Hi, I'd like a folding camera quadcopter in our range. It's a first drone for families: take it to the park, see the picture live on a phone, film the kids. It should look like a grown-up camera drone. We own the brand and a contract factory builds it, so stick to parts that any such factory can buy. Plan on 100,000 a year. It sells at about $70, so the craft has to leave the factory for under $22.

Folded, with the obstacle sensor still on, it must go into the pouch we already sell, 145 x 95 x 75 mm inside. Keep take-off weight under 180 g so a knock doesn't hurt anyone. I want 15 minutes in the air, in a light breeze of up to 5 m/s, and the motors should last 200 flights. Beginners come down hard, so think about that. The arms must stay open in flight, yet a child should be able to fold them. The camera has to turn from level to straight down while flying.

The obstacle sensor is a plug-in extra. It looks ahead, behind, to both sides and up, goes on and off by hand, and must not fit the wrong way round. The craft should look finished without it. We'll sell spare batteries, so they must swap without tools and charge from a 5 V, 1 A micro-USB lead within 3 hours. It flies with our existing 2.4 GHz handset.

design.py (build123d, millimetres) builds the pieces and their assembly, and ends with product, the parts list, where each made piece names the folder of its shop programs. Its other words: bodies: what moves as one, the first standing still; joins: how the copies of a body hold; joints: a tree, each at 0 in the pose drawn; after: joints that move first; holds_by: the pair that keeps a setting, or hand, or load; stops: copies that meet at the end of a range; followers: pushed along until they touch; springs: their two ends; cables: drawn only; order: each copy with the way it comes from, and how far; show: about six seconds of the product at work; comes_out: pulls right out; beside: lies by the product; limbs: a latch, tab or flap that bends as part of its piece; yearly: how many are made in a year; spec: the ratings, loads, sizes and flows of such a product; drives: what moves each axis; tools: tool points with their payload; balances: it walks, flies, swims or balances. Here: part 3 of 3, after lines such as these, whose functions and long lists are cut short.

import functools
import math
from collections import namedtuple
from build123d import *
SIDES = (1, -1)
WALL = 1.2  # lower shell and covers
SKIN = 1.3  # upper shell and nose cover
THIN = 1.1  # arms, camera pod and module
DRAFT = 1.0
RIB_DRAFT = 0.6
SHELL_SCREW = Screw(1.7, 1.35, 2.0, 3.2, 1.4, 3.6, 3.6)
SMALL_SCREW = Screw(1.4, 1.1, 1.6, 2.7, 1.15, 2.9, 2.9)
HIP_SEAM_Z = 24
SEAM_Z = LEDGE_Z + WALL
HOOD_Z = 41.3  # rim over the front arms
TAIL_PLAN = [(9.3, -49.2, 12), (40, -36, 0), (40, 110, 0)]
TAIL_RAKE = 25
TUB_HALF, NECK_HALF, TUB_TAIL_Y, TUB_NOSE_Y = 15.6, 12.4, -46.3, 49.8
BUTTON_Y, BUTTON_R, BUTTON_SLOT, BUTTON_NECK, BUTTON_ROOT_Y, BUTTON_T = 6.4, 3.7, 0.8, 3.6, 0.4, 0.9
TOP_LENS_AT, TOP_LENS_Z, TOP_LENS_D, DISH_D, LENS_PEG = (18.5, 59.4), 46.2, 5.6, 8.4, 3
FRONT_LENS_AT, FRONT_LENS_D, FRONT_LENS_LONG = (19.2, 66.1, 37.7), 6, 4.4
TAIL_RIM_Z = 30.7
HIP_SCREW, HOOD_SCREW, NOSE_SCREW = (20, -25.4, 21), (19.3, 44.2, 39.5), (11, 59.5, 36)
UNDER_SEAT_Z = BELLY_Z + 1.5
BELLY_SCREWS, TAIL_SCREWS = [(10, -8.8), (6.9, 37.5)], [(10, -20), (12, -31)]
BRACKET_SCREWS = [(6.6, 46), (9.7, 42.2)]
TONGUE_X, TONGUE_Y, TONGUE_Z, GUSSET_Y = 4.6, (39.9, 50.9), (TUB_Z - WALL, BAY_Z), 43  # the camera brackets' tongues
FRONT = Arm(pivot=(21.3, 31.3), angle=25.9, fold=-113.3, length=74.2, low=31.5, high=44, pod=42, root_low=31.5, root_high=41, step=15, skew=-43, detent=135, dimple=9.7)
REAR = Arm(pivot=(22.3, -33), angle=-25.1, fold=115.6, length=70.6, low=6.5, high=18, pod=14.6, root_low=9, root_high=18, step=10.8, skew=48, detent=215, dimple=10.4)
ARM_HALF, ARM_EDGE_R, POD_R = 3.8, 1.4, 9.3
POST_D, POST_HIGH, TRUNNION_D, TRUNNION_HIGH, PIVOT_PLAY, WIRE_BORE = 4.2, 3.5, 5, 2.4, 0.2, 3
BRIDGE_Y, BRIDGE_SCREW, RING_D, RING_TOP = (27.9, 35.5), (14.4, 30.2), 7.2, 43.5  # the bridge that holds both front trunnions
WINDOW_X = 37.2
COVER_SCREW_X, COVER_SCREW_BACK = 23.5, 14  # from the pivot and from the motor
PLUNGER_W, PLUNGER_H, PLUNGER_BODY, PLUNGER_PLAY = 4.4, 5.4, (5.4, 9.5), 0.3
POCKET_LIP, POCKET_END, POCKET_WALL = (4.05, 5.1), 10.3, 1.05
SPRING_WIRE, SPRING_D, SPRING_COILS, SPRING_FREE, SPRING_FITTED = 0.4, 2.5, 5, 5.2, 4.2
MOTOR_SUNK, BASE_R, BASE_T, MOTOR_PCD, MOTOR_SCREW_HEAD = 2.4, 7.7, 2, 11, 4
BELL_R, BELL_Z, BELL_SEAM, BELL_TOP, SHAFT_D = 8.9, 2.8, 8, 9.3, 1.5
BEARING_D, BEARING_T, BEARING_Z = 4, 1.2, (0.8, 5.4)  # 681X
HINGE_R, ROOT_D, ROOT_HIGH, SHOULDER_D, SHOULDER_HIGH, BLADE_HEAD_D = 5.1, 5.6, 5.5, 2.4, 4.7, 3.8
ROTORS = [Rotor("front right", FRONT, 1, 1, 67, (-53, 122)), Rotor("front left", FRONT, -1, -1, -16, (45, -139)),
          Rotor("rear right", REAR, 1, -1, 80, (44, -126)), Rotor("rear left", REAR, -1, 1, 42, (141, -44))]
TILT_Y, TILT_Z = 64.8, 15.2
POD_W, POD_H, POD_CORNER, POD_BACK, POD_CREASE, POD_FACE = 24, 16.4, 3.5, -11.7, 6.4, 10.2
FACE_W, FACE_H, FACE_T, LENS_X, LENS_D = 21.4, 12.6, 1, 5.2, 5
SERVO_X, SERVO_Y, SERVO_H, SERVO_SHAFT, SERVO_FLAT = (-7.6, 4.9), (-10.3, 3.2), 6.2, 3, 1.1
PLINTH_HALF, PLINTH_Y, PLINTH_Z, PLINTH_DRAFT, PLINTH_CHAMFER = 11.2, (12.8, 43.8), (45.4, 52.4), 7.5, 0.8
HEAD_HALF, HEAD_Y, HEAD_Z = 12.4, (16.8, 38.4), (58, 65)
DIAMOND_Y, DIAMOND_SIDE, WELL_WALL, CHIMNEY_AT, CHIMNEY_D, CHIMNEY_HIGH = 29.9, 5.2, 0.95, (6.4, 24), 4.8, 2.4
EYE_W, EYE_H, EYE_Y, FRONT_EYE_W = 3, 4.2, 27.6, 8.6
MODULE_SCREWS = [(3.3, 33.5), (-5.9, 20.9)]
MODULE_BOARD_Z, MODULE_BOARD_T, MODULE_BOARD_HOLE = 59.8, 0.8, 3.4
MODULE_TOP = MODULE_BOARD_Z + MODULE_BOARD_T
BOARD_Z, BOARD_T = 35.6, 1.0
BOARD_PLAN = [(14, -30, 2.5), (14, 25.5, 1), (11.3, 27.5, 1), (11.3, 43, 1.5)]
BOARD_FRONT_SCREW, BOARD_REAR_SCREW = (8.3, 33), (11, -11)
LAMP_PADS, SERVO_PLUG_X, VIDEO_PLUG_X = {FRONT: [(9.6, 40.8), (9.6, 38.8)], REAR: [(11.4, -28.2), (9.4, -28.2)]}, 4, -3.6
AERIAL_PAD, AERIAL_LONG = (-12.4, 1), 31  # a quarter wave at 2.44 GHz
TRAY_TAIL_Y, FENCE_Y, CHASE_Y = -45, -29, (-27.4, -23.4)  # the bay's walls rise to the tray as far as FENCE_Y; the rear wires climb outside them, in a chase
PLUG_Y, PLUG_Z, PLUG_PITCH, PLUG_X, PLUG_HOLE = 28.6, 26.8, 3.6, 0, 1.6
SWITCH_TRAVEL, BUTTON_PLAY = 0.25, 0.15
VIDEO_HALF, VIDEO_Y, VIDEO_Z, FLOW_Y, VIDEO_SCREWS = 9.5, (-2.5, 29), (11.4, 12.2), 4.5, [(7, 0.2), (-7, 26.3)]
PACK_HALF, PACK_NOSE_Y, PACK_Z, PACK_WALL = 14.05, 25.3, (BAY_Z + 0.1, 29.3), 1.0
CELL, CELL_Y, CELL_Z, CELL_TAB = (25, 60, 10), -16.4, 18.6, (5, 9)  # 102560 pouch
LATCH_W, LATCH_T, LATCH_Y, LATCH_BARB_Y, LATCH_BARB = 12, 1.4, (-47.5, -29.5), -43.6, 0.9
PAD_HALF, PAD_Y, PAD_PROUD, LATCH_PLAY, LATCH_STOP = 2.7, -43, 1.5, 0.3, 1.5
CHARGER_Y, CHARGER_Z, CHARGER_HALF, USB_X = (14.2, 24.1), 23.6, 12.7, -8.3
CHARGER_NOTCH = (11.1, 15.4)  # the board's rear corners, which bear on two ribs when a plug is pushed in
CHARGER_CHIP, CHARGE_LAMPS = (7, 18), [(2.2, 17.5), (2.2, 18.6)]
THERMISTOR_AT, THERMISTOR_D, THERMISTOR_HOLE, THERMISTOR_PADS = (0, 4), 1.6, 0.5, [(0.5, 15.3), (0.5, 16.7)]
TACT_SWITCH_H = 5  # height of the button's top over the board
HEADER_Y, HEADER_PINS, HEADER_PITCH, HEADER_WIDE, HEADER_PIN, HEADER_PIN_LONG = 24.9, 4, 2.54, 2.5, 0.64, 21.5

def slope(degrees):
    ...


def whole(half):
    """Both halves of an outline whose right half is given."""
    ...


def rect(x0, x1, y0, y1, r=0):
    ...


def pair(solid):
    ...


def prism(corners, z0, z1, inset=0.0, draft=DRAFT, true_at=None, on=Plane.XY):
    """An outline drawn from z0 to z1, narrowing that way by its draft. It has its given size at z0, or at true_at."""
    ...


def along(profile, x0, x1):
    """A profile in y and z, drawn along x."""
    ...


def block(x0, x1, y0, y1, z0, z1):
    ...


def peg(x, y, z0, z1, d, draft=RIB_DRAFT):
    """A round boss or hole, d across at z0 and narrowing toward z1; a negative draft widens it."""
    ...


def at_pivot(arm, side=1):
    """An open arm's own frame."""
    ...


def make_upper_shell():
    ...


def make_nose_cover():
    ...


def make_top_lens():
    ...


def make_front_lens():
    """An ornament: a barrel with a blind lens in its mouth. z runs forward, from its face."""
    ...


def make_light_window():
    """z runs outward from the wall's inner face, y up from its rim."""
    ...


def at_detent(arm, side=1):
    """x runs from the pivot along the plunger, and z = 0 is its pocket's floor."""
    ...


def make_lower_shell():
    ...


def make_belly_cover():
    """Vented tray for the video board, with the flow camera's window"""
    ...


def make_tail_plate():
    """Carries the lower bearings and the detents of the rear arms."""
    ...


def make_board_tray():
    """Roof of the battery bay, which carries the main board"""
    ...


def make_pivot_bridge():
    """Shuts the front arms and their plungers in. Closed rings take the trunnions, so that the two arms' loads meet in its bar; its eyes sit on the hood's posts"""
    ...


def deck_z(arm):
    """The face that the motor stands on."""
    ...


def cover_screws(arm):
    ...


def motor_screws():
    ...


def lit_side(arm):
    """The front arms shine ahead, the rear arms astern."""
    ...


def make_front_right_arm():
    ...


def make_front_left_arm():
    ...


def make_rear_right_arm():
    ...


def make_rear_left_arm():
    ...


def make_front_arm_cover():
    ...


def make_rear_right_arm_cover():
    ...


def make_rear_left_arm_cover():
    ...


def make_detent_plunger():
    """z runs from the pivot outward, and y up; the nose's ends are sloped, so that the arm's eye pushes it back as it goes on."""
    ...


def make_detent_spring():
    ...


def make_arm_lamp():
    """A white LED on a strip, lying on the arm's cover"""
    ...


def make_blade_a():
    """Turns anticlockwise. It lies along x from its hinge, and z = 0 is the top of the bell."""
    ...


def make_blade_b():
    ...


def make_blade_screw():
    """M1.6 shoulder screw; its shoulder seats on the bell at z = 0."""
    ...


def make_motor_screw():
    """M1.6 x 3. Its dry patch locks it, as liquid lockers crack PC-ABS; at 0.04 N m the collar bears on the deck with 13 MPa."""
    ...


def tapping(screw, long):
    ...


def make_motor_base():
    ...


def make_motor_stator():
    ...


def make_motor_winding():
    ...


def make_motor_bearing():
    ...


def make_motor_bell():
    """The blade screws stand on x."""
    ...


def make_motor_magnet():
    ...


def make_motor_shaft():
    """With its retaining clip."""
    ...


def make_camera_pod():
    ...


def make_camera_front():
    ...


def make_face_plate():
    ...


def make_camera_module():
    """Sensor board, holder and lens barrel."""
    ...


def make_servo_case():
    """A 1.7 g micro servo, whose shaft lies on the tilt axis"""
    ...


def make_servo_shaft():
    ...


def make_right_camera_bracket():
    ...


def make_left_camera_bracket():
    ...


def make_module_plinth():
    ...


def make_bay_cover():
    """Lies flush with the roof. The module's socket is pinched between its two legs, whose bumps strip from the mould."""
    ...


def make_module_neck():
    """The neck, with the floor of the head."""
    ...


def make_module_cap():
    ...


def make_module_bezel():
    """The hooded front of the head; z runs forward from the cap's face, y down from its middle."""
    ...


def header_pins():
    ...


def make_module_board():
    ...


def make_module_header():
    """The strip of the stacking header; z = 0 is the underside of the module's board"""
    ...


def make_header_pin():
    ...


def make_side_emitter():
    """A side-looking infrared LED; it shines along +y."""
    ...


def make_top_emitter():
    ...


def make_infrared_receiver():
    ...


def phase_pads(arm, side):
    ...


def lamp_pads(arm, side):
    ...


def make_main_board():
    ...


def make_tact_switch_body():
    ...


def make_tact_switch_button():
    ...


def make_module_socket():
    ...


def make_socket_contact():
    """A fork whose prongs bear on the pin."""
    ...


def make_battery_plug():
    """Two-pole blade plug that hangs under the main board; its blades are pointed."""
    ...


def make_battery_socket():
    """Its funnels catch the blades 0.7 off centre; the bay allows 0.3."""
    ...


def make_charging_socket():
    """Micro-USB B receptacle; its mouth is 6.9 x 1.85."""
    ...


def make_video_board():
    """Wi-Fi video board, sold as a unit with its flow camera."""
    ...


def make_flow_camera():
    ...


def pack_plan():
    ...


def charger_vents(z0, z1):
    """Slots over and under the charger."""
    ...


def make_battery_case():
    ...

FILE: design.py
def make_battery_lid():
    z, (x, y) = PACK_Z[1], CHARGER_NOTCH
    with BuildPart() as lid:
        add(prism(pack_plan(), z, z + THIN, draft=0))
        add(along([(PACK_NOSE_Y - 1, z + THIN), (PACK_NOSE_Y, z + THIN - 0.4), (PACK_NOSE_Y, z + THIN)], -PACK_HALF, PACK_HALF), mode=Mode.SUBTRACT)  # leads into the bay
        # tongues that locate it for welding, the latch's stop, pins on the board, and the shutter over the charging socket
        add(pair(block(PACK_HALF - PACK_WALL - 1.2, PACK_HALF - PACK_WALL - 0.1, -44, 12, z - 0.7, z)) + [block(-7, 7, -48.5, -47.4, z - 0.7, z)])
        add(prism(rect(-LATCH_W / 3, LATCH_W / 3, LATCH_Y[0] - 0.3, LATCH_Y[0] + 0.7), PACK_Z[0] + LATCH_T + LATCH_STOP, z + 0.2, draft=-RIB_DRAFT))
        add(block(USB_X - 3.7, PLUG_X - 3.8, PACK_NOSE_Y - THIN, PACK_NOSE_Y, CHARGER_Z + BOARD_T + 2.6, z))
        add(pair(peg(x - 1.1, y - 0.5, CHARGER_Z + BOARD_T, z + 0.2, 1.4, -DRAFT)))
        # the charger's vents, and the window over its two lamps
        (lamp_x, y0), (_, y1) = CHARGE_LAMPS
        add([*charger_vents(z - 1, z + 2), prism(rect(lamp_x - 0.8, lamp_x + 0.8, y0 - 0.7, y1 + 0.7, 0.7), z - 1, z + 2, draft=0)], mode=Mode.SUBTRACT)
    return lid.part


def make_cell():
    with BuildPart() as cell:
        Box(*CELL, align=(Align.CENTER, Align.CENTER, Align.MIN))
        fillet(cell.edges().filter_by(Axis.Y), 1.5)
        add(pair(block(*CELL_TAB, CELL[1] / 2, CELL[1] / 2 + 4, CHARGER_Z - CELL_Z - 0.3, CHARGER_Z - CELL_Z)))  # tabs
    return cell.part


def make_cell_tape():
    with BuildPart() as tape:
        Box(6, 50, 0.5, align=(Align.CENTER, Align.CENTER, Align.MAX))
    return tape.part


def make_thermistor():
    """An epoxy bead; z = 0 is the cell's underside."""
    with BuildPart() as bead:
        Box(THERMISTOR_D, 3.5, THERMISTOR_D, align=(Align.CENTER, Align.CENTER, Align.MAX))
        fillet(bead.edges(), 0.5)
    return bead.part


def charger_plan():
    (x, y), (back, front) = CHARGER_NOTCH, CHARGER_Y
    return whole([(x, back, 0.3), (x, y, 0.5), (CHARGER_HALF, y, 0.3), (CHARGER_HALF, front, 0.6)])


def make_battery_board():
    with BuildPart() as board:
        add(prism(charger_plan(), 0, BOARD_T, draft=0))
        with Locations(*THERMISTOR_PADS):
            Hole(THERMISTOR_HOLE / 2)
    return board.part


# ---------------------------------------------------------------- places


def on_arm(rotor):
    return at_pivot(rotor.arm, rotor.side)


def heading(rotor):
    return rotor.arm.angle if rotor.side > 0 else 180 - rotor.arm.angle


def on_motor(rotor):
    return on_arm(rotor) * Pos(rotor.arm.length, 0, deck_z(rotor.arm))


def on_bell(rotor):
    return on_motor(rotor) * Rot(0, 0, rotor.angle - heading(rotor))


def on_hinge(rotor, k):
    """Where blade k of a rotor lies."""
    return Pos((on_bell(rotor) * Pos(HINGE_R * SIDES[k], 0, BELL_TOP)).position) * Rot(0, 0, rotor.blades[k])


def on_detent(rotor):
    return at_detent(rotor.arm, rotor.side) * Location(Plane((0, 0, (PLUNGER_H + PLUNGER_PLAY) / 2), x_dir=(0, 1, 0), z_dir=(1, 0, 0)))


def upward(x, y, z):
    """A screw that is driven from below."""
    return Pos(x, y, z) * Rot(180, 0, 0)


def from_below(places):
    return [upward(side * x, y, z) for x, y, z in places for side in SIDES]


ON_POD = Location(Plane((0, TILT_Y, TILT_Z), x_dir=(1, 0, 0), z_dir=(0, 1, 0)))
ON_BEZEL = Location(Plane((0, HEAD_Y[1], sum(HEAD_Z) / 2), x_dir=(1, 0, 0), z_dir=(0, 1, 0)))
TAIL_LIGHT_Y = TAIL_PLAN[0][1] + (SKIN + 0.03) / math.cos(math.radians(TAIL_RAKE)) - (SEAM_Z - TAIL_RIM_Z) * slope(TAIL_RAKE)
LIT = {r: r.side * lit_side(r.arm) for r in ROTORS}
WINDOWS = [*[on_arm(r) * Location(Plane((WINDOW_X, way * (ARM_HALF - THIN), r.arm.low), x_dir=(-way, 0, 0), z_dir=(0, way, slope(DRAFT)))) for r, way in LIT.items()],
           Location(Plane((0, TAIL_LIGHT_Y, TAIL_RIM_Z), x_dir=(1, 0, 0), z_dir=(0, -1, slope(TAIL_RAKE))))]
COVER_ASIDE = Pos(166, -28, 47.77) * Rot(-1.2, 0, 0) * Rot(0, 180, 0)
BOARD_TOP, EYE_INSET = BOARD_Z + BOARD_T, 3.1
EMITTERS = [(0, HEAD_Y[1] - EYE_INSET, 0), (EYE_INSET - HEAD_HALF, EYE_Y, 90), (0, HEAD_Y[0] + EYE_INSET, 180), (HEAD_HALF - EYE_INSET, EYE_Y, -90)]  # x, y, turn

if __name__ == "__main__":
    motor_base, motor_stator, motor_winding, motor_bearing = make_motor_base(), make_motor_stator(), make_motor_winding(), make_motor_bearing()
    motor_bell, motor_magnet, motor_shaft, motor_screw = make_motor_bell(), make_motor_magnet(), make_motor_shaft(), make_motor_screw()
    blade_a, blade_b, blade_screw, window, lamp = make_blade_a(), make_blade_b(), make_blade_screw(), make_light_window(), make_arm_lamp()
    top_lens, front_lens, front_cover, emitter, tape = make_top_lens(), make_front_lens(), make_front_arm_cover(), make_side_emitter(), make_cell_tape()
    shell_screw, board_screw, small_screw, long_screw = tapping(SHELL_SCREW, 5), tapping(SHELL_SCREW, 10), tapping(SMALL_SCREW, 4), tapping(SMALL_SCREW, 6)
    contact, header_pin, plunger, spring = make_socket_contact(), make_header_pin(), make_detent_plunger(), make_detent_spring()
    assembly = Compound(children=[
        Pos() * make_lower_shell(),  # Lower shell-1
        Pos() * make_upper_shell(),  # Upper shell-1
        Pos() * make_nose_cover(),  # Nose cover-1
        Pos() * make_belly_cover(),  # Belly cover-1
        Pos() * make_tail_plate(),  # Tail plate-1
        Pos() * make_board_tray(),  # Board tray-1
        Pos() * make_pivot_bridge(),  # Pivot bridge-1
        COVER_ASIDE * make_bay_cover(),  # Bay cover-1
        *[Pos(side * TOP_LENS_AT[0], TOP_LENS_AT[1], TOP_LENS_Z) * top_lens for side in SIDES],  # Top lens
        *[Pos(side * FRONT_LENS_AT[0], *FRONT_LENS_AT[1:]) * Rot(-90, 0, 0) * front_lens for side in SIDES],  # Front lens
        *[place * window for place in WINDOWS],  # Light window
        *[place * shell_screw for place in from_below([HIP_SCREW, HOOD_SCREW, NOSE_SCREW])],  # Shell screw
        *[place * shell_screw for place in from_below([(x, y, UNDER_SEAT_Z) for x, y in BELLY_SCREWS + TAIL_SCREWS])],  # Shell screw
        *[Pos(side * BRIDGE_SCREW[0], BRIDGE_SCREW[1], HOOD_Z + WALL) * shell_screw for side in SIDES],  # Shell screw
        on_arm(ROTORS[0]) * make_front_right_arm(),  # Front right arm-1
        on_arm(ROTORS[1]) * make_front_left_arm(),  # Front left arm-1
        on_arm(ROTORS[2]) * make_rear_right_arm(),  # Rear right arm-1
        on_arm(ROTORS[3]) * make_rear_left_arm(),  # Rear left arm-1
        *[on_arm(r) * front_cover for r in ROTORS[:2]],  # Front arm cover
        on_arm(ROTORS[2]) * make_rear_right_arm_cover(),  # Rear right arm cover-1
        on_arm(ROTORS[3]) * make_rear_left_arm_cover(),  # Rear left arm cover-1
        *[on_arm(r) * upward(x, 0, r.arm.low + 1.3) * small_screw for r in ROTORS for x in cover_screws(r.arm)],  # Small screw
        *[on_arm(r) * Pos(WINDOW_X, -way * 0.6, r.arm.low + THIN) * lamp for r, way in LIT.items()],  # Arm lamp
        *[on_detent(r) * plunger for r in ROTORS],  # Detent plunger
        *[on_detent(r) * Pos(0, 0, POCKET_END - SPRING_FITTED) * spring for r in ROTORS],  # Detent spring
        *[on_motor(r) * motor_base for r in ROTORS],  # Motor base
        *[on_motor(r) * motor_stator for r in ROTORS],  # Motor stator
        *[on_motor(r) * motor_winding for r in ROTORS],  # Motor winding
        *[on_motor(r) * Pos(0, 0, z) * motor_bearing for r in ROTORS for z in BEARING_Z],  # Motor bearing
        *[on_bell(r) * motor_bell for r in ROTORS],  # Motor bell
        *[on_bell(r) * motor_magnet for r in ROTORS],  # Motor magnet
        *[on_bell(r) * motor_shaft for r in ROTORS],  # Motor shaft
        *[on_motor(r) * upward(x, y, -THIN) * motor_screw for r in ROTORS for x, y in motor_screws()],  # Motor screw
        *[on_hinge(r, k) * blade_a for r in ROTORS if r.hand > 0 for k in (0, 1)],  # Blade A
        *[on_hinge(r, k) * blade_b for r in ROTORS if r.hand < 0 for k in (0, 1)],  # Blade B
        *[on_hinge(r, k) * blade_screw for r in ROTORS for k in (0, 1)],  # Blade screw
        Pos() * make_right_camera_bracket(),  # Right camera bracket-1
        Pos() * make_left_camera_bracket(),  # Left camera bracket-1
        *[place * long_screw for place in from_below([(x, y, TONGUE_Z[0]) for x, y in BRACKET_SCREWS])],  # Long screw
        ON_POD * make_camera_pod(),  # Camera pod-1
        ON_POD * make_camera_front(),  # Camera front-1

        ON_POD * Pos(0, 0, POD_FACE - FACE_T - 0.1) * make_face_plate(),  # Face plate-1
        ON_POD * Pos(LENS_X, 0, 0) * make_camera_module(),  # Camera module-1
        ON_POD * make_servo_case(),  # Servo case-1
        ON_POD * make_servo_shaft(),  # Servo shaft-1
        Pos(0, 0, BOARD_Z) * make_main_board(),  # Main board-1
        *[Pos(side * BOARD_FRONT_SCREW[0], BOARD_FRONT_SCREW[1], BOARD_TOP) * board_screw for side in SIDES],  # Board screw
        *[Pos(side * BOARD_REAR_SCREW[0], BOARD_REAR_SCREW[1], BOARD_TOP) * small_screw for side in SIDES],  # Small screw
        Pos(0, BUTTON_Y, BOARD_TOP) * make_tact_switch_body(),  # Power switch-1
        Pos(0, BUTTON_Y, BOARD_TOP) * make_tact_switch_button(),  # Switch plunger-1
        Pos(0, HEADER_Y, BOARD_TOP) * make_module_socket(),  # Module socket-1
        *[Pos(x, HEADER_Y, BOARD_TOP) * contact for x in header_pins()],  # Socket contact
        Pos() * make_battery_plug(),  # Battery plug-1
        Pos() * make_video_board(),  # Video board-1
        Pos(0, FLOW_Y, 0) * make_flow_camera(),  # Flow camera-1
        *[Pos(x, y, VIDEO_Z[1]) * small_screw for x, y in VIDEO_SCREWS],  # Small screw
        Pos() * make_module_plinth(),  # Module plinth-1
        Pos() * make_module_neck(),  # Module neck-1
        Pos() * make_module_cap(),  # Module cap-1
        ON_BEZEL * make_module_bezel(),  # Module bezel-1
        Pos(0, 0, MODULE_BOARD_Z) * make_module_board(),  # Module board-1
        Pos(0, HEADER_Y, MODULE_BOARD_Z) * make_module_header(),  # Module header-1
        *[Pos(x, HEADER_Y, MODULE_BOARD_Z) * header_pin for x in header_pins()],  # Header pin
        *[Pos(x, y, MODULE_TOP) * Rot(0, 0, turn) * emitter for x, y, turn in EMITTERS],  # Side emitter
        Pos(*CHIMNEY_AT, MODULE_TOP) * make_top_emitter(),  # Top emitter-1
        Pos(0, DIAMOND_Y, MODULE_TOP) * Rot(0, 0, -45) * make_infrared_receiver(),  # Infrared receiver-1
        *[upward(x, y, PLINTH_Z[1] - THIN) * long_screw for x, y in MODULE_SCREWS],  # Long screw
        Pos() * make_battery_case(),  # Battery case-1
        Pos() * make_battery_lid(),  # Battery lid-1
        Pos(0, CELL_Y, CELL_Z) * make_cell(),  # Cell-1
        *[Pos(side * 9, CELL_Y, CELL_Z) * tape for side in SIDES],  # Cell tape
        Pos(*THERMISTOR_AT, CELL_Z) * make_thermistor(),  # Thermistor-1
        Pos(0, 0, CHARGER_Z) * make_battery_board(),  # Battery board-1
        Pos() * make_battery_socket(),  # Battery socket-1
        Pos(USB_X, PACK_NOSE_Y - 0.1, CHARGER_Z + BOARD_T) * make_charging_socket(),  # Charging socket-1
    ])


# ---------------------------------------------------------------- product

BLACK, DOWN, UP = "#2a292d plastic", [0, 0, -1], [0, 0, 1]
MOTOR = "brushless outrunner motor 1503, 4200 KV, 3.7 V, 3.5 A, with two M1.6 blade threads"
SERVO = "micro servo 1.7 g, 3.7 V, 0.015 N m, plastic gears"
VIDEO = "Wi-Fi video board with optical flow camera, 3.7 V 1 W"
SWITCH = "tactile switch 6 x 6 x 5, surface mount, 1.6 N"
SOCKET = "board socket with four fork contacts, 2.54 mm pitch, 8.5 mm high"
HEADER = "stacking pin header 1x4, 2.54 mm pitch, 21.5 mm pins"
ARMS = ["Front right arm-1", "Front left arm-1", "Rear right arm-1", "Rear left arm-1"]
COVERS = ["Front arm cover-1", "Front arm cover-2", "Rear right arm cover-1", "Rear left arm cover-1"]
BLADES = [("Blade A-1", "Blade A-2"), ("Blade B-1", "Blade B-2"), ("Blade B-3", "Blade B-4"), ("Blade A-3", "Blade A-4")]
BLADE_SWING = (-132.5, 135)  # from radial, toward the trailing and the leading edge, until it meets the other blade's root
PARKED = {FRONT: (0, 0, 0), REAR: (40, 16, 12)}  # how far the hinges are turned from across the folded arm, and the inner and the outer blade stand off it


def moulded(name, material="ABS", finish=BLACK):
    return {name: {"folder": name.lower().replace(" ", "_"), "material": material, "finish": finish}}


def bought(name, finish, material, grams, **more):
    return {"bought": name, "finish": finish, "material": material, "grams": grams, **more}


def copies(name, first, count=1):
    return [f"{name}-{first + k}" for k in range(count)]


def thread(male, x, y, z0, z1):
    return {"male": male, "d": 1.6, "pitch": 0.35, "from": [x, y, z0], "to": [x, y, z1]}


def wrapped(angle):
    return (angle + 180) % 360 - 180


def swing(rotor, k):
    """How far blade k stands from radial."""
    return wrapped(rotor.blades[k] - rotor.angle - 180 * k)


def blade_joint(rotor, k):
    return f"{rotor.name} blade {k + 1}"


def flying(rotor):
    return {blade_joint(rotor, k): -swing(rotor, k) for k in (0, 1)}


def parked(rotor):
    """Joint values with the hinges across the arm and both blades laid back along it."""
    inward, (askew, *splay) = math.copysign(1, rotor.side * rotor.arm.fold), PARKED[rotor.arm]
    turn = wrapped(2 * (heading(rotor) + 90 + inward * askew - rotor.angle)) / 2
    values = {f"{rotor.name} rotor": turn}
    for k in (0, 1):
        hinge = wrapped(rotor.angle + turn + 180 * k - heading(rotor))
        values[blade_joint(rotor, k)] = wrapped(180 - hinge + inward * splay[hinge * inward < 0]) - swing(rotor, k)
    return values


def folded(rotor):
    """The front leg passes only when the rear arm of its side lies folded."""
    return {**parked(rotor), f"{rotor.name} fold": rotor.side * rotor.arm.fold}


def fixed_motor(n):
    return [f"Motor base-{n}", f"Motor stator-{n}", f"Motor winding-{n}", *copies("Motor bearing", 2 * n - 1, 2)]


def turning_motor(n):
    return [f"Motor bell-{n}", f"Motor magnet-{n}", f"Motor shaft-{n}"]


def put(what, way=None, travel=25, **more):
    return {"put": [what] if isinstance(what, str) else what, **({"from": way, "travel": travel} if way else {}), **more}


def lead(d, finish, *points):
    return {"d": d, "finish": finish, "through": [[body, list(Vector(at)), list(Vector(way).normalized())] for body, at, way in points]}


def arm_lead(rotor, k):
    """Wire k of an arm (three phases, then the lamp's two): along the beam, up the trunnion on the fold's axis, and to its pad."""
    arm, side, place = rotor.arm, rotor.side, on_arm(rotor)
    lane, tier, start = (-1, 1, 1, -1, -1)[k], (0.8, 0.8, 0, 0, -0.7)[k], (-0.9, 0, 0.9, -0.3, -1)[k]
    low, bore = arm.low + 3.2 + tier, (0.2 - 1.1 * tier, 0.45 * lane)
    run = [((arm.length - 5.6, start, deck_z(arm) + BASE_T + 0.4), DOWN), ((arm.length - 5.6, start, low + 2.6), DOWN), ((arm.length - 8.2, start, low), (-1, 0.1 * lane, 0)),
           ((arm.length - COVER_SCREW_BACK, 2.05 * lane, low), (-1, 0, 0)), ((WINDOW_X + 6, 0.45 * lane, low + 1), (-1, 0, 0)), ((WINDOW_X - 6, 0.45 * lane, low + 1.8), (-1, 0, 0))] if k < 3 else [((WINDOW_X - 3.5, start * lit_side(arm), arm.low + THIN + 0.6), (-1, -0.1, 0.3))]
    level = arm.root_low + POST_HIGH + 1.4 + tier
    run += [((COVER_SCREW_X, 2.05 * lane, level), (-1, 0, 0)), ((10, 0.45 * lane, level), (-1, 0, 0)), ((bore[0] + 2.6, bore[1], level), (-1, 0, 0)), ((*bore, level + 2.6), UP), ((*bore, arm.root_high), UP)]
    points = [(f"{rotor.name} arm", (place * Pos(x, side * y, z)).position, Vector(way[0], side * way[1], way[2]).rotate(Axis.Z, heading(rotor))) for (x, y, z), way in run]
    px, py = arm.pivot
    pad = [*phase_pads(arm, 1), *lamp_pads(arm, 1)][k]
    if arm is FRONT and k < 3:  # over the bridge's ring, and down behind its bar
        y, high = py - (4.4, 5.2, 4.6)[k], RING_TOP + 0.7 + tier
        body = [((px - 2.1 + 0.3 * lane, py - 2.1 - 0.3 * lane, high), (-1, -1, 0)), ((px - 5, y, high - 0.4), (-1, -0.6, -0.3)), ((pad[0] + 0.6, pad[1] + 1.2, BOARD_TOP + 4), (-0.3, -0.5, -1))]
    elif arm is FRONT:  # over the bridge, and down ahead of its bar
        y = py + 0.7 * k - 1.4
        body = [((px - 2.8, y, RING_TOP + 0.6), (-1, 0.5, 0)), ((px - 7, y + 3, RING_TOP), (-1, 1, -0.2)), ((pad[0] + 1.2, pad[1] - 0.8, BOARD_TOP + 5), (-0.6, 0.5, -1))]
    else:  # up the chase outside the bay's fence, and over the board's edge
        x, y = TUB_HALF + 0.17, CHASE_Y[0] + (1.8, 2.6, 3.4, 1.05, 0.45)[k]
        body = [((px - 2.8, py + 1.6 + 0.3 * lane, HIP_SEAM_Z - 1.6 + 1.3 * tier), (-1, 0.8, 0.1)), ((x + 0.3, y - 0.3, HIP_SEAM_Z + 2.4), (-0.3, 0.3, 1)), ((x, y, SEAM_Z - 1.5), UP), ((x, y, SEAM_Z + 1.5), UP),
                ((x - 0.6, y, BOARD_TOP + 1), (-0.1, 0, 1)), (((x + pad[0]) / 2 - 0.3, (y + pad[1]) / 2, BOARD_TOP + 3.2 + 0.3 * k), (pad[0] - x, pad[1] - y, 0))]
    body += [((*pad, BOARD_TOP), DOWN)]
    points += [("frame", (side * x, y, z), (side * way[0], *way[1:])) for (x, y, z), way in body]
    return lead(0.7 if k < 3 else 0.5, f"{('red', 'black', 'blue', 'white', 'grey')[k]} rubber", *points)


def aerial():
    """Stands up from its pad and runs aft under the roof, 7 clear of the board's copper."""
    (x, y), rise = AERIAL_PAD, 7
    return lead(0.6, "white rubber", ("frame", (x, y, BOARD_TOP), UP), ("frame", (x, y, BOARD_TOP + rise - 3), UP), ("frame", (x + 1, y - 3, BOARD_TOP + rise), (0.3, -1, 0)),
                ("frame", (x + 6, y + rise + 2.2 - AERIAL_LONG - 2.8, BOARD_TOP + rise), (0.1, -1, 0)))


def thermistor_lead(k):
    (x, y), pad, level = THERMISTOR_AT, THERMISTOR_PADS[k], CELL_Z - THERMISTOR_D / 2
    x += 0.6 * k - 0.3
    return lead(0.4, "black rubber", ("battery", (x, y + 1.7, level), (0, 1, 0)), ("battery", (x, pad[1] - 3, level), (0, 1, 0)), ("battery", (*pad, level + 3), UP), ("battery", (*pad, CHARGER_Z + BOARD_T), UP))


def pod_lead(x, start, rest):
    """From a part in the pod, out at its back, and up through the floor of the nose, in whose slot it slides as the pod tilts."""
    return [*[("camera", at, way) for at, way in start], ("camera", (x, TILT_Y + POD_BACK + 0.6, TILT_Z - 3), (0, -1, 0.6)), ("frame", (x, TUB_NOSE_Y + 2.6, 31.5), UP),
            *[("frame", at, way) for at, way in rest]]


bodies, joints, stops, drives, followers, springs, arm_groups, detent_groups = {"frame": []}, [], [], [], [], [], [], []
for n, (rotor, arm, cover, pair_of_blades) in enumerate(zip(ROTORS, ARMS, COVERS, BLADES), 1):
    name, front, fold = rotor.name, rotor.arm is FRONT, rotor.side * rotor.arm.fold
    motor_screw_copies, cover_screw_copies = copies("Motor screw", 3 * n - 2, 3), copies("Small screw", 2 * n - 1, 2)
    bodies[f"{name} arm"] = [arm, cover, *fixed_motor(n), *motor_screw_copies, *cover_screw_copies, f"Light window-{n}", f"Arm lamp-{n}"]
    bodies[f"{name} rotor"] = [*turning_motor(n), *copies("Blade screw", 2 * n - 1, 2)]
    joints.append({"name": f"{name} fold", "type": "hinge", "on": "frame", "moves": f"{name} arm", "at": list((on_arm(rotor) * Pos(0, 0, rotor.arm.root_high - 4)).position), "axis": UP,
                   "range": sorted([0, fold]), "after": {**parked(rotor), **(folded(ROTORS[n + 1]) if front else {})}, "holds_by": [f"Detent plunger-{n}", arm]})
    detent, outward, seat, end = f"{name} detent", list(on_detent(rotor).z_axis.direction), *(list((on_detent(rotor) * Pos(0, 0, z)).position) for z in (POCKET_END - SPRING_FITTED, POCKET_END))
    bodies[detent] = [f"Detent plunger-{n}"]
    joints.append({"name": detent, "type": "slide", "on": "frame", "moves": detent, "at": seat, "axis": outward, "range": [0, POCKET_END - PLUNGER_BODY[1]]})
    followers.append({"joint": detent, "between": [f"Detent plunger-{n}", arm], "toward": -1})
    springs.append({"copy": f"Detent spring-{n}", "from": [detent, seat], "to": ["frame", end]})
    detent_groups.append({"group": detent, "steps": [put(f"Detent plunger-{n}"), put(f"Detent spring-{n}", outward)]})
    stops += [{"joint": f"{name} fold", "at": 0, "between": [arm, "Lower shell-1" if front else "Tail plate-1"]},
              {"joint": f"{name} fold", "at": fold, "between": [arm, "Upper shell-1" if front else "Belly cover-1"]}]
    joints.append({"name": f"{name} rotor", "type": "hinge", "on": f"{name} arm", "moves": f"{name} rotor", "at": list((on_motor(rotor) * Pos(0, 0, 4)).position), "axis": UP})
    # Hover takes 3.8 N mm at 8000 rpm for the planned 150 g; at 10200 rpm the four rotors lift 1.6 times that
    drives.append({"joint": f"{name} rotor", "by": [f"Motor stator-{n}", f"Motor bell-{n}"], "rated": 0.004, "peak": 0.006, "speed": 61000, "brake": False})
    for k, blade in enumerate(pair_of_blades):
        bodies[blade_joint(rotor, k)] = [blade]
        joints.append({"name": blade_joint(rotor, k), "type": "hinge", "on": f"{name} rotor", "moves": blade_joint(rotor, k), "at": list((on_hinge(rotor, k) * Pos(0, 0, 2)).position), "axis": UP,
                       "range": sorted(rotor.hand * end - swing(rotor, k) for end in BLADE_SWING), "after": {blade_joint(rotor, 1 - k): -swing(rotor, 1 - k)}, "holds_by": "load"})
    arm_groups.append({"group": f"{name} arm", "steps": [
        put(arm), put([*fixed_motor(n), *turning_motor(n)], UP), put(motor_screw_copies, DOWN), put(f"Light window-{n}", DOWN),
        {"group": f"{name} cover", "steps": [put(cover), put(f"Arm lamp-{n}", UP)]}, put(f"@{name} cover", DOWN), put(cover_screw_copies, DOWN, 40)]})

bodies["camera"] = ["Camera pod-1", "Camera front-1", "Face plate-1", "Camera module-1", "Servo case-1"]
bodies["battery"] = ["Battery case-1", "Battery lid-1", "Cell-1", "Cell tape-1", "Cell tape-2", "Thermistor-1", "Battery board-1", "Battery socket-1", "Charging socket-1"]
bodies["plunger"] = ["Switch plunger-1"]
LATCH_LIFT = 4.2

product = {
    "name": "Folding camera quadcopter",
    "yearly": 100000,
    "balances": True,
    "pieces": {
        **moulded("Lower shell"), **moulded("Upper shell"), **moulded("Nose cover"), **moulded("Belly cover"), **moulded("Tail plate"), **moulded("Board tray"),
        **moulded("Pivot bridge", "PC-ABS"), **moulded("Bay cover"),
        **moulded("Front right arm", "PC-ABS"), **moulded("Front left arm", "PC-ABS"), **moulded("Rear right arm", "PC-ABS"), **moulded("Rear left arm", "PC-ABS"),
        **moulded("Front arm cover"), **moulded("Rear right arm cover"), **moulded("Rear left arm cover"),
        **moulded("Blade A", "PA6", "#37353a plastic"), **moulded("Blade B", "PA6", "#37353a plastic"),
        **moulded("Top lens", "ABS", "chrome"), **moulded("Front lens", "ABS", "#121214 plastic"), **moulded("Light window", "PC", "#b9bcc8 plastic"),
        **moulded("Right camera bracket", "PC-ABS"), **moulded("Left camera bracket", "PC-ABS"), **moulded("Camera pod"), **moulded("Camera front"), **moulded("Face plate", "PC", "#121214 plastic"),
        **moulded("Module plinth"), **moulded("Module neck"), **moulded("Module cap"), **moulded("Module bezel"), **moulded("Battery case"), **moulded("Battery lid"),
        **moulded("Detent plunger", "acetal (POM)", "white plastic"), "Detent spring": {"folder": "detent_spring", "material": "spring steel", "finish": "steel"},
        "Main board": {"folder": "main_board", "material": "FR4", "finish": "black paint"},
        "Module board": {"folder": "module_board", "material": "FR4", "finish": "green paint"},
        "Battery board": {"folder": "battery_board", "material": "FR4", "finish": "green paint"},
        "Motor base": bought(MOTOR, "black anodised", "aluminium", 1.0, threads=[thread(False, x, y, 0, BASE_T) for x, y in motor_screws()]),
        "Motor stator": bought(MOTOR, "dark grey steel", "silicon steel", 1.5),
        "Motor winding": bought(MOTOR, "copper", "copper", 1.4),
        "Motor bearing": bought(MOTOR, "steel", "bearing steel", 0.08),
        "Motor bell": bought(MOTOR, "nickel", "steel", 2.3, threads=[thread(False, side * HINGE_R, 0, BELL_TOP, BELL_TOP - 1.8) for side in SIDES]),
        "Motor magnet": bought(MOTOR, "dark grey steel", "bonded NdFeB", 1.0),
        "Motor shaft": bought(MOTOR, "steel", "hardened steel", 0.14),
        "Motor screw": bought("washer head screw M1.6x3, collar 4, with dry locking patch", "black oxide", "steel", 0.12, threads=[thread(True, 0, 0, 0, -3)]),
        "Blade screw": bought("propeller shoulder screw M1.6, shoulder 2.4 x 4.7, with locking patch", "nickel", "steel", 0.27, threads=[thread(True, 0, 0, 0, -1.7)]),
        "Shell screw": {"bought": "TAPPING 1.7x5"}, "Board screw": {"bought": "TAPPING 1.7x10"},
        "Small screw": {"bought": "TAPPING 1.4x4"}, "Long screw": {"bought": "TAPPING 1.4x6"},
        "Arm lamp": bought("white LED on strip, 3 V 20 mA, with leads", "white plastic", "FR4", 0.05),
        "Servo case": bought(SERVO, "#23408e plastic", "PA6", 1.6), "Servo shaft": bought(SERVO, "white plastic", "acetal", 0.1),
        "Camera module": bought("camera module 480p, 8 x 8, fixed focus, with lead", "#0c0c14 plastic", "PC", 0.5),
        "Video board": bought(VIDEO, "green paint", "FR4", 2.6), "Flow camera": bought(VIDEO, "#0c0c14 plastic", "PC", 0.3),
        "Power switch": bought(SWITCH, "black plastic", "pa6", 0.25), "Switch plunger": bought(SWITCH, "grey plastic", "pom", 0.034),
        "Module socket": bought(SOCKET, "black plastic", "pbt, glass-filled", 0.151), "Socket contact": bought(SOCKET, "gold", "phosphor bronze, gold flash", 0.012),
        "Module header": bought(HEADER, "black plastic", "pbt, glass-filled", 0.09), "Header pin": bought(HEADER, "gold", "brass", 0.075),
        "Side emitter": bought("infrared LED 940 nm, side-looking, surface mount, 1.3 V 20 mA", "#1a1030 plastic", "epoxy", 0.02),
        "Top emitter": bought("infrared LED 940 nm, dome lens, surface mount, 1.3 V 20 mA", "#1a1030 plastic", "epoxy", 0.02),
        "Infrared receiver": bought("infrared receiver 38 kHz, surface mount, 3 V", "#121214 plastic", "epoxy", 0.1),
        "Battery plug": bought("blade battery plug, 2 poles, 15 A, right angle", "black plastic", "PA6", 0.9),
        "Battery socket": bought("blade battery socket, 2 poles, 15 A, surface mount", "black plastic", "PA6", 0.4),
        "Charging socket": bought("micro-USB B receptacle, 5 V 1 A", "nickel", "stainless steel", 0.25),
        "Cell": bought("lithium polymer pouch cell 102560, 3.7 V, 1600 mAh, 10 C, with tabs", "silver foil", "foil pouch, lithium polymer", 31),
        "Thermistor": bought("NTC thermistor 10 k, B 3435, epoxy bead with insulated leads", "black plastic", "epoxy", 0.03),
        "Cell tape": bought("double-sided foam tape 6 x 50 x 0.5", "white foam", "foam", 0.03),
    },
    "bodies": bodies,
    "beside": ["Bay cover-1"],
    "joins": [
        *[[f"Top lens-{n}", "Nose cover-1", "glue"] for n in (1, 2)], *[[f"Front lens-{n}", "Lower shell-1", "glue"] for n in (1, 2)],
        *[[f"Light window-{n}", shell, "glue"] for n, shell in enumerate([*ARMS, "Upper shell-1"], 1)], *[[f"Arm lamp-{n}", cover, "glue"] for n, cover in enumerate(COVERS, 1)],
        ["Camera front-1", "Camera pod-1", "glue"], ["Face plate-1", "Camera front-1", "glue"], ["Camera module-1", "Camera front-1", "glue"],
        *[[part, "Main board-1", "solder"] for part in ("Power switch-1", *copies("Socket contact", 1, 4), "Battery plug-1")],
        *[[part, "Module board-1", "solder"] for part in (*copies("Header pin", 1, 4), *copies("Side emitter", 1, 4), "Top emitter-1", "Infrared receiver-1")],
        *[[pin, "Module header-1", "press"] for pin in copies("Header pin", 1, 4)],  # as sold; the pins are drawn without their interference
        ["Module bezel-1", "Module cap-1", "glue"],
        ["Module plinth-1", "Upper shell-1", "snap"],  # the user pulls the module off; it has no joint of its own
        *[[part, "Battery board-1", "solder"] for part in ("Battery socket-1", "Charging socket-1", "Cell-1")],
        *[[f"Cell tape-{n}", part, "glue"] for n in (1, 2) for part in ("Cell-1", "Battery case-1")], ["Thermistor-1", "Cell-1", "glue"],
        ["Battery lid-1", "Battery case-1", "weld"],  # ultrasonic; the bead that melts is not drawn
    ],
    "joints": [
        *joints,
        {"name": "camera tilt", "type": "hinge", "on": "frame", "moves": "camera", "at": [0, TILT_Y, TILT_Z], "axis": [1, 0, 0], "range": [-90, 0]},
        {"name": "battery", "type": "slide", "on": "frame", "moves": "battery", "at": [0, 0, 23], "axis": [0, -1, 0], "range": [0, 76], "comes_out": True,
         "after": {"latch": LATCH_LIFT}, "holds_by": ["Battery case-1", "Lower shell-1"]},
        # The finger works the switch through the upper shell's tongue, which bends 0.4 at its pip; only the switch's own plunger moves here
        {"name": "switch", "type": "slide", "on": "frame", "moves": "plunger", "at": [0, BUTTON_Y, BOARD_TOP + TACT_SWITCH_H], "axis": DOWN, "range": [0, SWITCH_TRAVEL]},
    ],
    "limbs": [
        {"name": "latch", "of": "Battery case-1", "box": [[-LATCH_W / 2 - 0.4, LATCH_Y[0] - 0.4, PACK_Z[0] - 3], [LATCH_W / 2 + 0.4, LATCH_Y[1], PACK_Z[0] + LATCH_T + 0.2]],
         "at": [0, LATCH_Y[1], PACK_Z[0] + LATCH_T / 2], "axis": [-1, 0, 0], "range": [0, LATCH_LIFT]},
    ],
    "stops": [*stops, {"joint": "battery", "at": 0, "between": ["Battery case-1", "Lower shell-1"]}],
    "followers": followers,
    "springs": springs,
    "drives": [*drives, {"joint": "camera tilt", "by": ["Servo case-1", "Servo shaft-1"], "rated": 0.008, "peak": 0.015, "speed": 60, "brake": False}],
    "tools": [{"on": "Camera module-1", "at": [LENS_X, TILT_Y + POD_FACE, TILT_Z], "payload_kg": 0}],
    # Supply: one 3.7 V cell, 15 A at most, through a 25 A fuse and its protection on the battery board, and the blade plug, to the main board's switch.
    # The button turns that switch on, and the controller holds it; when it is off, no rail is live. The pack charges at 0.8 A, watched by a thermistor on the cell.
    # Cell rail: four bridges of 2.0 A in hover and 3.5 A peak, each to its motor by three soldered 28 AWG wires.
    # It also feeds the servo, 0.2 A, and the video board, 0.3 A, by their plugged leads.
    # 3.0 V rail, 0.15 A, from the main board's regulator: controllers, inertial sensor, barometer, radio and the obstacle module on its four pins.
    # The four arm lamps hang on one transistor, 13 mA each. The front camera is fed by the video board. There are no brakes or encoders.
    # The handset's signal comes in by a quarter-wave wire; its emergency stop makes the controller cut all four bridges.
    # The leads are drawn without their plugs and their spare length, and are laid and soldered as their pieces go in
    "cables": [
        *[arm_lead(rotor, k) for rotor in ROTORS for k in range(5)],
        aerial(),
        *[thermistor_lead(k) for k in (0, 1)],
        lead(0.8, "orange rubber", *pod_lead(6.5, [((SERVO_X[1], TILT_Y - 5, TILT_Z - 2.4), (0.7, -1, -0.3))],
                                             [((5.4, 49, BOARD_TOP + 1.4), (-0.2, -1, 0.1)), ((SERVO_PLUG_X, BOARD_PLAN[-1][1] - 0.5, BOARD_TOP + 1.4), (0, -1, 0))])),
        lead(0.8, "black rubber", *pod_lead(7.8, [((7.4, TILT_Y + SERVO_Y[1] + 0.3, TILT_Z - 3.4), (0, -1, 0))],
                                            [((6.5, 50, 34.8), (-0.5, -1, 0)), ((2.5, 45.5, 27), (-0.2, 0, -1)), ((1.6, 43, 16), (0, -0.5, -1)), ((2.4, 37, 12.8), (0.1, -1, 0)), ((5.8, 28.6, 13), (0, -1, 0))])),
        lead(1, "grey rubber", ("frame", (VIDEO_PLUG_X, BOARD_PLAN[-1][1] - 0.5, BOARD_TOP + 1.4), (0, 1, 0)), ("frame", (-3, 47, 33), DOWN), ("frame", (-1.5, 43.5, 16.5), (0, -0.4, -1)),
             ("frame", (-0.8, 37, 12.8), (0, -1, 0)), ("frame", (-0.8, 28.6, 13), (0, -1, 0))),
    ],
    "order": [
        put("Lower shell-1"), put(copies("Front lens", 1, 2), [0, 1, 0]), *detent_groups, *arm_groups, put(["@rear right arm"], DOWN), put(["@rear left arm"], DOWN),
        {"group": "tail", "steps": [put("Tail plate-1"), put(["@rear right detent"], UP), put(["@rear left detent"], UP)]}, put("@tail", DOWN), put(copies("Shell screw", 11, 4), DOWN),
        put("Board tray-1", UP),
        {"group": "main board", "steps": [put("Main board-1"), put(["Power switch-1", "Switch plunger-1"], UP), put(["Module socket-1", *copies("Socket contact", 1, 4)], UP), put("Battery plug-1", DOWN)]},
        put("@main board", UP, 30), put([*copies("Board screw", 1, 2), *copies("Small screw", 9, 2)], UP),
        put(["@front right detent"], UP), put(["@front left detent"], UP), put(["@front right arm"], UP), put(["@front left arm"], UP), put("Pivot bridge-1", UP), put(copies("Shell screw", 15, 2), UP),
        {"group": "nose", "steps": [put("Nose cover-1"), put(copies("Top lens", 1, 2), UP)]}, put("@nose", UP), put(copies("Shell screw", 5, 2), DOWN, 40),
        {"group": "camera", "steps": [
            put("Camera pod-1"), put(["Servo case-1", "Servo shaft-1"], [0, 1, 0]),
            {"group": "camera front", "steps": [put("Camera front-1"), put("Camera module-1", [0, -1, 0]), put("Face plate-1", [0, 1, 0])]}, put("@camera front", [0, 1, 0]),
            put("Right camera bracket-1", [1, 0, 0]), put("Left camera bracket-1", [-1, 0, 0])]},
        put("@camera", DOWN), put(copies("Long screw", 1, 4), DOWN),
        {"group": "belly", "steps": [put("Belly cover-1"), put(["Video board-1", "Flow camera-1"], UP), put(copies("Small screw", 11, 2), UP)]}, put("@belly", DOWN), put(copies("Shell screw", 7, 4), DOWN),
        {"group": "top", "steps": [put("Upper shell-1"), put("Light window-5", [0, -slope(TAIL_RAKE), -1])]}, put("@top", UP, 35), put(copies("Shell screw", 1, 4), DOWN, 40),
        put([blade for two in BLADES for blade in two], UP), put(copies("Blade screw", 1, 8), UP),
        {"group": "module", "steps": [
            put("Module neck-1"),
            {"group": "module board", "steps": [put("Module board-1"), put([*copies("Side emitter", 1, 4), "Top emitter-1", "Infrared receiver-1"], UP), put(["Module header-1", *copies("Header pin", 1, 4)], DOWN)]},
            put("@module board", UP, 30), put("Module cap-1", UP), put("Module bezel-1", [0, 1, 0]), put("Module plinth-1", DOWN), put(copies("Long screw", 5, 2), DOWN)]},
        put("@module", UP, 30),
        # The tabs and the thermistor are soldered to the board on the bench, where both its sides are free; then all go into the case together
        {"group": "battery", "steps": [
            put("Battery case-1"), put(copies("Cell tape", 1, 2), UP),
            {"group": "cell", "steps": [put("Battery board-1"), put(["Battery socket-1", "Charging socket-1"], UP), put("Cell-1", DOWN), put("Thermistor-1", DOWN)]}, put("@cell", UP), put("Battery lid-1", UP)]},
        put("@battery", [0, -1, 0], 80), put("Bay cover-1", UP, 15),
    ],
    "show": [
        {"move": {name: value for rotor in ROTORS for name, value in flying(rotor).items()}, "seconds": 0.5},
        {"move": {**{f"{rotor.name} rotor": 720 * rotor.hand for rotor in ROTORS}, "camera tilt": -90}, "seconds": 1.8, "steady": True},
        {"move": {**{name: value + 1080 * rotor.hand * name.endswith("rotor") for rotor in ROTORS for name, value in parked(rotor).items()}, "camera tilt": 0}, "seconds": 1.2},
        {"move": {f"{rotor.name} fold": rotor.side * rotor.arm.fold for rotor in ROTORS[2:]}, "seconds": 0.9},
        {"move": {f"{rotor.name} fold": rotor.side * rotor.arm.fold for rotor in ROTORS[:2]}, "seconds": 0.9},
        {"move": {f"{rotor.name} fold": 0 for rotor in ROTORS[:2]}, "seconds": 0.6},
        {"move": {f"{rotor.name} fold": 0 for rotor in ROTORS[2:]}, "seconds": 0.6},
    ],
    "spec": {"grams": 162, "volts": 3.7, "watts": 32, "run_hours": 0.18},
}
